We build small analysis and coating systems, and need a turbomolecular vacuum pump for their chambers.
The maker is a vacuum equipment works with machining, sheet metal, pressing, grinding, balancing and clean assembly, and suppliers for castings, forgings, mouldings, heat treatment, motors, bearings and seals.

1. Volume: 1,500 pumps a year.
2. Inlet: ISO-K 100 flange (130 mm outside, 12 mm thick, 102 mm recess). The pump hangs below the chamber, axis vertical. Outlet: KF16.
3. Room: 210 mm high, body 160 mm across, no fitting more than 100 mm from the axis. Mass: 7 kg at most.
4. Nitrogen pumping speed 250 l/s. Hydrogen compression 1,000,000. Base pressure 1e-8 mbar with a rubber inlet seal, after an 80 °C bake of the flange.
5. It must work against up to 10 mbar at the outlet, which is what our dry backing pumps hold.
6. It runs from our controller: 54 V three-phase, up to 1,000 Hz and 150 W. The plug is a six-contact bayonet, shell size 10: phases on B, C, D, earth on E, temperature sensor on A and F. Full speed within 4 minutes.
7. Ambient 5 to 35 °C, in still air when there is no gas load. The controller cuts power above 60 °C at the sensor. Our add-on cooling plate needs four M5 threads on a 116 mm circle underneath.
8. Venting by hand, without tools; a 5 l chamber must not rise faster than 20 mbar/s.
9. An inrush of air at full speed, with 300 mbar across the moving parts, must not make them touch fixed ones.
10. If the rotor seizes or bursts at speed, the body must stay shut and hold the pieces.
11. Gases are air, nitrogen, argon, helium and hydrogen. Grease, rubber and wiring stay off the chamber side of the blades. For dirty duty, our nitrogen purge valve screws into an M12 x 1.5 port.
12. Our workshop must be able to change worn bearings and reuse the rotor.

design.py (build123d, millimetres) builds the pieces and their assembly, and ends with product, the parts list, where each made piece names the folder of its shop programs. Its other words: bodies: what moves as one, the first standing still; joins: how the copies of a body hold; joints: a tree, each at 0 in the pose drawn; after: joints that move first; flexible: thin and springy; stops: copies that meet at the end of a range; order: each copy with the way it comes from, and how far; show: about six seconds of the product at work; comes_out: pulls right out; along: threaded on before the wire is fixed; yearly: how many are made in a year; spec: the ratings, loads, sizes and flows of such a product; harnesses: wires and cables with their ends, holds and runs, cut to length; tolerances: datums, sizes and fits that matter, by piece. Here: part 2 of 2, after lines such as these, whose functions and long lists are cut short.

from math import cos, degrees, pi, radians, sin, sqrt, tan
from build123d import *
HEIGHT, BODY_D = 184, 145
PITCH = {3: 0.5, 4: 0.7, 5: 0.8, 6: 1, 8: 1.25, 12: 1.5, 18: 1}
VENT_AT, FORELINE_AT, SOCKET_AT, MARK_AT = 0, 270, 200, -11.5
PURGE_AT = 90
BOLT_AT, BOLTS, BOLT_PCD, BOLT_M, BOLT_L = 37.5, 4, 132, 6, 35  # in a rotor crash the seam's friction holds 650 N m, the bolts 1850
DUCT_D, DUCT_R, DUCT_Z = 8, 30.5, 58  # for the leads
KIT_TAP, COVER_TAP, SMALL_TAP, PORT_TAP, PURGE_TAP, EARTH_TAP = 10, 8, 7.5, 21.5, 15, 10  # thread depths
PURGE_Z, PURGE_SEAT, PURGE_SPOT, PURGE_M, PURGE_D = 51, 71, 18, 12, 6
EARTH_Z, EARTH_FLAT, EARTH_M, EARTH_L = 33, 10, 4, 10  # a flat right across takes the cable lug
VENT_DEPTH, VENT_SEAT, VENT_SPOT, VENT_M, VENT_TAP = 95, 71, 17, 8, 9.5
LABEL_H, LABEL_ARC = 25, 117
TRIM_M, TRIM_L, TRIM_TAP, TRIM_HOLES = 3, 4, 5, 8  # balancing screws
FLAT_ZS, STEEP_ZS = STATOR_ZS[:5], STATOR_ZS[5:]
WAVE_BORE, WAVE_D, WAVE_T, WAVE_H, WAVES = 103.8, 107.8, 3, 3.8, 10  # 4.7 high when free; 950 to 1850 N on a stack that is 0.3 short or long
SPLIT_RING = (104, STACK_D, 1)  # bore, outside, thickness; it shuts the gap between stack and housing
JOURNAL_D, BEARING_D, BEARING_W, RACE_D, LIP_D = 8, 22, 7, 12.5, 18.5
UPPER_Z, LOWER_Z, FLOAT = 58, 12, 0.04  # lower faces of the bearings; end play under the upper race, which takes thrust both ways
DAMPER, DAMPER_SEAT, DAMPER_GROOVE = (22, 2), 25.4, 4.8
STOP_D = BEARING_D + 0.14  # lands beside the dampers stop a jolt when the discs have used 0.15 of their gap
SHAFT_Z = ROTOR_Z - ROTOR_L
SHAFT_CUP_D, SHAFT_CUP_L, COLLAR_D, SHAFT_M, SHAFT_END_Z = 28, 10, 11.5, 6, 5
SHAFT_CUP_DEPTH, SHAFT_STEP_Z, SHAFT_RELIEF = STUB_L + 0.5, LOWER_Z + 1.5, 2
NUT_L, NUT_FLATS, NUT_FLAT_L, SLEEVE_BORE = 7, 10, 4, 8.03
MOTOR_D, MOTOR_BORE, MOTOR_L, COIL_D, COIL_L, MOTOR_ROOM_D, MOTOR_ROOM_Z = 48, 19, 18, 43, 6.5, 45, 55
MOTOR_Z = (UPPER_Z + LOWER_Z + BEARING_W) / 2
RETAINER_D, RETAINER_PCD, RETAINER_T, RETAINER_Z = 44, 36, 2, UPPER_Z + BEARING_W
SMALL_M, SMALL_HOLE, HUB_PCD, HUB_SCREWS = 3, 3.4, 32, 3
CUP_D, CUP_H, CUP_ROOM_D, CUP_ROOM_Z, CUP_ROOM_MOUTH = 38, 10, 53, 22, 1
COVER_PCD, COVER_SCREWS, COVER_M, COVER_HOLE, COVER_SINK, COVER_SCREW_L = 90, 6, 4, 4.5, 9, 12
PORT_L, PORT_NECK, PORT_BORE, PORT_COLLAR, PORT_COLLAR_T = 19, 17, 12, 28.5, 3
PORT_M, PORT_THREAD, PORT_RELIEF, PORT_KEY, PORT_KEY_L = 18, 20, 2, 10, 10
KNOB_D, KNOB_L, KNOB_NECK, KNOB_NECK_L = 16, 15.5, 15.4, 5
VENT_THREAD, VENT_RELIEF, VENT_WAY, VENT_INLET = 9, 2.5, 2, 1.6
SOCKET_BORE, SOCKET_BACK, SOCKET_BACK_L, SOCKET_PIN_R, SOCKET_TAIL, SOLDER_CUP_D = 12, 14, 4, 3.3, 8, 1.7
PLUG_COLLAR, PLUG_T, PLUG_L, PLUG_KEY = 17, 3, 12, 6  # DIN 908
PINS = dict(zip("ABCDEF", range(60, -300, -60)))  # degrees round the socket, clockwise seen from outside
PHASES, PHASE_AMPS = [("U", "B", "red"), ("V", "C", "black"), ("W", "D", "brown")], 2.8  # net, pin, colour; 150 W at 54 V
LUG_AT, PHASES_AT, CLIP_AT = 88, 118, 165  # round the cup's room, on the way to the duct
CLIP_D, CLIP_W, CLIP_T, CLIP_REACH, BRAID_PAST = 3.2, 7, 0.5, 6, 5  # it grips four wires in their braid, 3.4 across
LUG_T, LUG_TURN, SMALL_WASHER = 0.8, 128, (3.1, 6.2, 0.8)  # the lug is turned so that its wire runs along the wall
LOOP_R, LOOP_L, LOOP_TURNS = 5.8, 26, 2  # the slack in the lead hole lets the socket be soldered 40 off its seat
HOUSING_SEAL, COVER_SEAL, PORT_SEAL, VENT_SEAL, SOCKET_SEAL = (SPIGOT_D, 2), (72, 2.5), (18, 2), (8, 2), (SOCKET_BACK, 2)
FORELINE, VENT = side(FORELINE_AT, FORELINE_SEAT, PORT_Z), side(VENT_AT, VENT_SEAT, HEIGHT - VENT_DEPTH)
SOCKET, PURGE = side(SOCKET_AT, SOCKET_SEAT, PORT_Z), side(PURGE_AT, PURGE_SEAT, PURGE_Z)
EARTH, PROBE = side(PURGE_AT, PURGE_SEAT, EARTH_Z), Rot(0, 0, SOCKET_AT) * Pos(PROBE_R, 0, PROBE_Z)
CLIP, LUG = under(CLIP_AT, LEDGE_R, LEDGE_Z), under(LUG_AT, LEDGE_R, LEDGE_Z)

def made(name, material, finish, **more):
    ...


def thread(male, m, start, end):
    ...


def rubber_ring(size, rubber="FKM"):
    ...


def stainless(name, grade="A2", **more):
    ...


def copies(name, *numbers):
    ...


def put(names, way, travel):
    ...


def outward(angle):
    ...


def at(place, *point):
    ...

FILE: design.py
def stage(name, i):
    """The two halves of a stator slide in between the rotor's rows from opposite sides."""
    return [put(f"{name}-{2 * i + k + 1}", outward(90 * i + 180 * k), 70) for k in (0, 1)]


def spot(angle, radius, z):
    return at(Rot(0, 0, angle), radius, 0, z)


def solder_cups(letters):
    """The middle of these solder cups' mouths, in the socket's frame."""
    return sum((Vector(SOCKET_PIN_R, 0, -SOCKET_TAIL).rotate(Axis.Z, PINS[letter]) for letter in letters), Vector()) / len(letters)


def soldered(letters):
    """Each joint is washed free of flux, and a PVDF sleeve is shrunk over cup and wire."""
    return {"on": "Socket-1", "by": "solder", "at": at(SOCKET, *solder_cups(letters)), "out": outward(SOCKET_AT + 180),
            "pins": {letter: at(SOCKET, *solder_cups(letter)) for letter in letters}, "amps": 5}


def service_loop(letters, points=16 * LOOP_TURNS):
    """The socket is turned as it goes to its seat, which coils the slack of its wires against the wall of the lead hole."""
    x, y, z = solder_cups(letters)

    def point(t):
        spread = 1 + (LOOP_R / abs(y) - 1) * (1 - abs(cos(pi * t)) ** 3)
        return at(SOCKET * Rot(0, 0, 360 * LOOP_TURNS * sin(pi * t / 2) ** 2), x, y * spread, z - 1 - LOOP_L * t)
    return [point((i + 1) / points) for i in range(points)]


ABOVE, BELOW = (0, 0, 1), (0, 0, -1)
ALUMINIUM, STAINLESS = ("aluminium 6061-T6", "aluminium"), ("stainless steel 304", "stainless")
ANODISED = ("aluminium 6061-T6", "dark grey aluminium")  # black outside; inside, seam, sealing faces, threads and earth flat are masked
MOTOR = "frameless two-pole brushless motor 48 x 18, three-phase 54 V 150 W, 60000 rpm, vacuum potted, with AWG22 PTFE leads"
BEARING = {"bought": "hybrid deep groove ball bearing 608, 8 x 22 x 7, P4, radial play 5 to 10 um, width 0 to -0.025, shielded, PFPE vacuum grease, 90000 rpm",
           "material": "stainless steel 440C rings, silicon nitride balls, polyimide cage", "finish": "ground steel"}
INSIDE = {  # copies of all that lies in the vacuum
    "Rotor": 1, "Shaft": 1, "Trim screw": 4, "Spiral stator half": 6, "Flat stator half": 10, "Steep stator half": 4, "Drag spacer": 2, "End ring": 1,
    "Short spacer": 5, "Tall spacer": 1, "Top ring": 1, "Split ring": 1, "Wave spring": 1, "Retainer": 1, "Retainer screw": 3, "Setting washer": 1, "Sleeve": 2, "Shaft nut": 1,
    "Hybrid bearing inner ring": 2, "Hybrid bearing outer ring": 2, "Damping ring": 4, "Bearing cup": 1, "Disc spring": 1, "Spring screw": 6,
    "Motor stator": 1, "Motor magnet": 1, "Thermistor": 1, "Lead clip": 1, "Clip screw": 1, "Earth lug screw": 1, "Small lock washer": 2, "Purge sealing ring": 1,
    "Housing O-ring": 1, "Cover O-ring": 1, "Foreline O-ring": 1, "Vent O-ring": 1, "Socket O-ring": 1}
ENVELOPE = ["Housing-1", "Base-1", "Cover-1", "Foreline stub-1", "Vent screw-1", "Purge plug-1", "Socket-1"]
OUTLET = at(FORELINE, 0, 0, PORT_L - 5)
COIL_Z = MOTOR_Z - MOTOR_L / 2 - COIL_L
CLIP_EYE = CLIP * Pos(-CLIP_REACH, 0, CLIP_T - CLIP_D / 2)
DRIVE_LOOP, SENSE_LOOP = service_loop("BCDE"), service_loop("AF")

product = {
    "name": "Turbomolecular pump",
    "yearly": 1500,
    "pieces": {
        **made("Base", *ANODISED, threads=[thread(False, PORT_M, at(FORELINE, 0, 0, -1.5), at(FORELINE, 0, 0, -PORT_TAP))]),
        **made("Housing", *ANODISED, threads=[thread(False, VENT_M, (VENT_SEAT - 1.5, 0, -VENT_DEPTH), (VENT_SEAT - VENT_TAP, 0, -VENT_DEPTH))]),
        **made("Rotor", "aluminium 7075-T6", "aluminium"),
        **made("Shaft", "stainless steel 420", "stainless", threads=[thread(True, SHAFT_M, (0, 0, SHAFT_STEP_Z - SHAFT_RELIEF - SHAFT_Z), (0, 0, SHAFT_END_Z - SHAFT_Z))]),
        **made("Spiral stator half", *ALUMINIUM),
        **made("Flat stator half", *STAINLESS),
        **made("Steep stator half", *STAINLESS),
        **made("Drag spacer", *ALUMINIUM),
        **made("End ring", *ALUMINIUM),
        **made("Short spacer", *ALUMINIUM),
        **made("Tall spacer", *STAINLESS),  # this and the top ring are steel to help hold the pieces of a burst rotor
        **made("Top ring", *STAINLESS),
        **made("Retainer", *STAINLESS),
        **made("Setting washer", *STAINLESS),
        **made("Sleeve", *STAINLESS),
        **made("Shaft nut", *STAINLESS, threads=[thread(False, SHAFT_M, (0, 0, 0), (0, 0, NUT_L))]),
        **made("Bearing cup", *STAINLESS),
        **made("Disc spring", "phosphor bronze", "bronze", flexible=True),
        **made("Cover", *ALUMINIUM),
        **made("Foreline stub", *STAINLESS, threads=[thread(True, PORT_M, (0, 0, -PORT_RELIEF), (0, 0, -PORT_THREAD))]),
        **made("Vent screw", *STAINLESS, threads=[thread(True, VENT_M, (0, 0, -VENT_RELIEF), (0, 0, -VENT_THREAD))]),
        **made("Label", "PET", "#0a78c2 plastic"),
        "Hybrid bearing inner ring": {**BEARING, "grams": 4},
        "Hybrid bearing outer ring": {**BEARING, "grams": 7},
        "Split ring": {"bought": f"split sealing ring {SPLIT_RING[1]} x {SPLIT_RING[0]} x {SPLIT_RING[2]}, sprung out to 109 when free",
                       "material": "stainless spring steel 17-7PH", "finish": "stainless", "grams": 5, "flexible": True},
        "Wave spring": {"bought": f"nested wave spring {WAVE_D} x {WAVE_BORE}, 5 turns of 0.6, 1400 N at {WAVE_H}, 1530 N/mm",
                        "material": "stainless spring steel 17-7PH", "finish": "stainless", "grams": 16},
        "Motor stator": {"bought": MOTOR, "material": "laminated silicon steel, copper", "finish": "copper", "grams": 290},
        "Motor magnet": {"bought": MOTOR, "material": "samarium cobalt on a steel hub, in a steel sleeve", "finish": "stainless", "grams": 33},
        "Socket": {"bought": "hermetic bayonet socket, shell 10, 6 pins, 5 A, solder cups for AWG20 to 26", "material": "stainless steel 304", "finish": "dark grey steel", "grams": 16},
        "Thermistor": {"bought": "NTC thermistor probe 30 kohm, 3 x 12, insulated from its case, with AWG26 PTFE leads", "material": "stainless steel 304", "finish": "stainless", "grams": 0.5},
        "Lead clip": stainless(f"P-clip {CLIP_D} mm, band {CLIP_W} x {CLIP_T}, unlined, round edges, M3,", grams=0.7, flexible=True),
        "Clip screw": stainless("ISO4762 M3x8", "A2 vented"), "Earth lug screw": stainless("ISO4762 M3x8", "A2 vented"),
        "Small lock washer": stainless("spring lock washer M3, DIN 127 B, 3.1 x 6.2 x 0.8,", grams=0.1),
        "Purge plug": stainless("screw plug DIN908 M12x1.5", grams=13, threads=[thread(True, PURGE_M, (0, 0, -1.5 * PITCH[PURGE_M]), (0, 0, -PLUG_L))]),
        "Purge sealing ring": {"bought": "flat sealing ring DIN 7603 12 x 16 x 1.5, copper, for M12", "material": "copper", "finish": "copper", "grams": 1.2},
        "Damping ring": rubber_ring(DAMPER, "HNBR"), "Housing O-ring": rubber_ring(HOUSING_SEAL), "Cover O-ring": rubber_ring(COVER_SEAL),
        "Foreline O-ring": rubber_ring(PORT_SEAL), "Vent O-ring": rubber_ring(VENT_SEAL), "Socket O-ring": rubber_ring(SOCKET_SEAL),
        "Housing bolt": stainless(f"ISO4762 M{BOLT_M}x{BOLT_L}", "A4-80"), "Retainer screw": stainless("ISO4762 M3x8"),
        "Spring screw": stainless("ISO4762 M3x6", "A2 vented"), "Trim screw": stainless(f"ISO4026 M{TRIM_M}x{TRIM_L}", "A2 vented"),
        "Socket screw": stainless("low head socket screw DIN7984 M3x8", grams=0.7, threads=[thread(True, SMALL_M, (0, 0, 0), (0, 0, -8))]),
        "Cover screw": stainless(f"ISO10642 M4x{COVER_SCREW_L}"), "Earth screw": stainless(f"ISO4762 M4x{EARTH_L}"), "Earth washer": stainless("ISO7089 M4"),
        "Earth lock washer": stainless("spring lock washer M4, DIN 127 B, 4.1 x 7.6 x 0.9,", grams=0.2)},
    # The retainer's seat and the shoulder under the upper race are cut in one pass: they set how far the rotor can drop
    "tolerances": {"Base": {"features": [{"at": [0, r, z], "place": FLOAT / 4}
                                         for r, z in ((RETAINER_PCD / 2, RETAINER_Z), ((LIP_D + STOP_D) / 4, UPPER_Z - FLOAT))]}},
    "bodies": {
        "frame": ["Base-1"],
        "rotor": ["Rotor-1", "Shaft-1", "Motor magnet-1", "Shaft nut-1", "Setting washer-1", *copies("Sleeve", 1, 2),
                  *copies("Hybrid bearing inner ring", 1, 2), *copies("Trim screw", 1, 2, 3, 4)],
        "vent": ["Vent screw-1"]},
    "joins": [["Shaft-1", "Rotor-1", "press"], ["Motor stator-1", "Base-1", "press"],
              ["Thermistor-1", "Base-1", "glue"],  # vacuum epoxy, which also shuts its hole to the purge gas
              ["Label-1", "Housing-1", "glue"],
              # Low-outgassing thread locker on every thread inside the pump that has no lock washer
              ["Shaft nut-1", "Shaft-1", "glue"], *[[screw, "Bearing cup-1", "glue"] for screw in copies("Spring screw", 1, 2, 3)],
              *[[screw, "Rotor-1", "glue"] for screw in copies("Trim screw", 1, 2, 3, 4)],
              *[[screw, "Base-1", "glue"] for screw in copies("Retainer screw", 1, 2, 3) + copies("Spring screw", 4, 5, 6)]],
    "joints": [
        {"name": "rotor", "type": "hinge", "on": "frame", "moves": "rotor", "at": [0, 0, UPPER_Z], "axis": [0, 0, 1]},
        {"name": "vent", "type": "screw", "on": "frame", "moves": "vent", "at": at(VENT, 0, 0, 0), "axis": outward(VENT_AT),
         "pitch": PITCH[VENT_M], "range": [0, 8 * 360], "comes_out": True}],
    "stops": [{"joint": "vent", "at": 0, "between": ["Vent screw-1", "Housing-1"]}],
    # All wires lie in the fore-vacuum: silver-plated copper in PTFE, in unvarnished glass braid where they pass edges
    "harnesses": [
        {"name": "Motor leads", "after": "Motor stator-1",
         "ends": {"socket": soldered("BCDE"),
                  "motor": {"on": "Motor stator-1", "by": "lead", "at": spot(PHASES_AT, COIL_D / 2 - 1, COIL_Z + 1), "out": spot(PHASES_AT, 1, -1),
                            "row": outward(PHASES_AT + 90), "pitch": 1.3},
                  "earth": {"on": "Earth lug screw-1", "by": "ring M3 uninsulated", "at": at(LUG, 0, 0, 0), "out": outward(LUG_AT + LUG_TURN),
                            "row": BELOW, "after": "Earth lug screw-1"}},
         # The clip keeps the wires off the floating cup and its spring, and a pull at the socket off the winding
         "holds": {"clip": {"by": "Lead clip-1", "at": at(CLIP_EYE, 0, 0, 0), "along": outward(CLIP_AT - 90), "after": "Clip screw-1"},
                   "breakout": {"at": at(CLIP_EYE, 0, BRAID_PAST, 0), "along": outward(CLIP_AT - 90)},
                   "braid end": {"at": DRIVE_LOOP[-1], "along": outward(SOCKET_AT + 180)}},
         "runs": [{"via": ["socket", 67, *DRIVE_LOOP[1:-2], "braid end"], "dressed": True},
                  {"via": ["braid end", 41, spot(SOCKET_AT, DUCT_R - 1, MOTOR_Z - 4), spot(SOCKET_AT, DUCT_R, CUP_ROOM_Z + 3), "clip"], "cover": "white braid"},
                  {"via": ["clip", BRAID_PAST, "breakout"], "cover": "white braid"}, ["breakout", 19, "motor"], ["breakout", 20, "earth"]],
         "wires": [*[[net, f"socket.{pin}", f"motor.{i + 1}", f"AWG22 PTFE {colour}", PHASE_AMPS] for i, (net, pin, colour) in enumerate(PHASES)],
                   ["PE", "socket.E", "earth.1", "AWG22 PTFE green-yellow"]]},
        {"name": "Thermistor leads", "after": "Thermistor-1",
         "ends": {"socket": soldered("AF"),
                  "probe": {"on": "Thermistor-1", "by": "lead", "at": at(PROBE, 0, 0, 0), "out": BELOW, "row": outward(SOCKET_AT + 90), "pitch": 1}},
         "holds": {"braid end": {"at": SENSE_LOOP[-1], "along": outward(SOCKET_AT + 180)}},
         "runs": [{"via": ["socket", 70, *SENSE_LOOP[1:-2], "braid end"], "cover": "twisted", "dressed": True},
                  {"via": ["braid end", 14, "probe"], "cover": "white braid"}],
         "wires": [["NTC", "socket.A", "probe.1", "AWG26 PTFE white", 0.001], ["NTC_RTN", "socket.F", "probe.2", "AWG26 PTFE white", 0.001]]}],
    "order": [
        {"put": ["Base-1"]},
        put("Motor stator-1", BELOW, 60), put("Thermistor-1", ABOVE, 30),
        # All six wires are drawn up the duct or down from the probe, and out of the lead hole, while the cup's room is empty
        put("Small lock washer-2", BELOW, 20), put("Earth lug screw-1", BELOW, 25),
        put("Lead clip-1", BELOW, 20), put("Small lock washer-1", BELOW, 20), put("Clip screw-1", BELOW, 25),
        # The O-ring goes over the wires before they are soldered to the socket
        put("Socket O-ring-1", outward(SOCKET_AT), 15), put("Socket-1", outward(SOCKET_AT), 20),
        put(copies("Socket screw", 1, 2, 3, 4), outward(SOCKET_AT), 20),
        *[put(name, ABOVE, 30) for name in copies("Damping ring", 1, 2)],
        put(["Hybrid bearing inner ring-1", "Hybrid bearing outer ring-1"], ABOVE, 30),
        put("Retainer-1", ABOVE, 25), put(copies("Retainer screw", 1, 2, 3), ABOVE, 30),
        {"group": "rotor", "steps": [{"put": ["Rotor-1"]}, put("Shaft-1", BELOW, 15), put("Setting washer-1", BELOW, 70)]}, put("@rotor", ABOVE, 85),
        put("Sleeve-1", BELOW, 65), put("Motor magnet-1", BELOW, 55), put("Sleeve-2", BELOW, 35),
        # The lower bearing is seated on the cup's lip at the bench, so that the spring never has to slide it through its dampers
        {"group": "suspension", "steps": [
            {"put": ["Bearing cup-1"]}, *[put(name, ABOVE, 15) for name in copies("Damping ring", 3, 4)],
            put(["Hybrid bearing inner ring-2", "Hybrid bearing outer ring-2"], ABOVE, 15),
            put("Disc spring-1", BELOW, 10), put(copies("Spring screw", 1, 2, 3), BELOW, 15)]},
        put("@suspension", BELOW, 25), put("Shaft nut-1", BELOW, 20), put(copies("Spring screw", 4, 5, 6), BELOW, 20),
        # The finished spindle is run on its own bearings under a bell jar, and balanced in two planes to 0.15 g mm each (G2.5):
        # the two screws of a plane move to other holes, which cancels up to 6 g mm, and are ground to weight for the rest
        *[put(f"Trim screw-{i + 1}", outward(180 * i), 45) for i in range(4)],
        put("Housing O-ring-1", ABOVE, 110),
        *[s for i, name in enumerate([*copies("Drag spacer", 1, 2), "End ring-1"]) for s in (*stage("Spiral stator half", i), put(name, ABOVE, 100))],
        *[s for i in range(len(FLAT_ZS)) for s in (*stage("Flat stator half", i), put(f"Short spacer-{i + 1}", ABOVE, 65))],
        *[s for i, name in enumerate(["Tall spacer-1", "Top ring-1"]) for s in (*stage("Steep stator half", i), put(name, ABOVE, 35))],
        put("Split ring-1", ABOVE, 10), put("Wave spring-1", ABOVE, 10), put("Housing-1", ABOVE, 115), put(copies("Housing bolt", 1, 2, 3, 4), BELOW, 85),
        put("Cover O-ring-1", BELOW, 15), put("Cover-1", BELOW, 15), put(copies("Cover screw", *range(1, COVER_SCREWS + 1)), BELOW, 20),
        put("Foreline O-ring-1", outward(FORELINE_AT), 15), put("Foreline stub-1", outward(FORELINE_AT), 20),
        put("Vent O-ring-1", outward(VENT_AT), 15), put("Vent screw-1", outward(VENT_AT), 20),
        put("Purge sealing ring-1", outward(PURGE_AT), 15), put("Purge plug-1", outward(PURGE_AT), 20),
        put("Earth washer-1", outward(PURGE_AT), 10), put("Earth lock washer-1", outward(PURGE_AT), 10), put("Earth screw-1", outward(PURGE_AT), 15),
        put("Label-1", outward(MARK_AT - LABEL_ARC / 2), 50)],
    "show": [{"move": {"rotor": 180}, "seconds": 1.5}, {"move": {"rotor": 1260}, "seconds": 2.5, "steady": True},
             {"move": {"vent": 540, "rotor": 1440}, "seconds": 1.5}, {"move": {"vent": 0}, "seconds": 1}],
    "spec": {
        "mates": [["Housing-1", "ISO-K100 flange", [0, 0, HEIGHT], [0, 0, 1]],
                  ["Foreline stub-1", "KF16 flange", at(FORELINE, 0, 0, PORT_L), outward(FORELINE_AT)]],
        "vacuum": ENVELOPE, "mbar": 1e-9, "bake_c": 80, "range_c": [5, 35],  # only the inlet flange is baked
        "wetted": [*ENVELOPE, *[f"{name}-{i + 1}" for name, count in INSIDE.items() for i in range(count)]], "meets": ["air", "N2", "Ar", "He", "H2"],
        # 150 W run the rotor up in under three minutes; at speed it takes about 20 W, which warm the base by 20 K
        "rpm": 60000, "volts": 54, "watts": 150, "grams": 6200, "size": [None, None, HEIGHT],
        "flows": [{"of": "air", "in": [0, 0, HEIGHT - 3], "out": OUTLET},
                  {"of": "air", "in": at(VENT, (KNOB_NECK + VENT_SPOT) / 4, 0, 0.3), "out": OUTLET, "open": {"vent": 540}, "shut": {"vent": 0}}]},
}
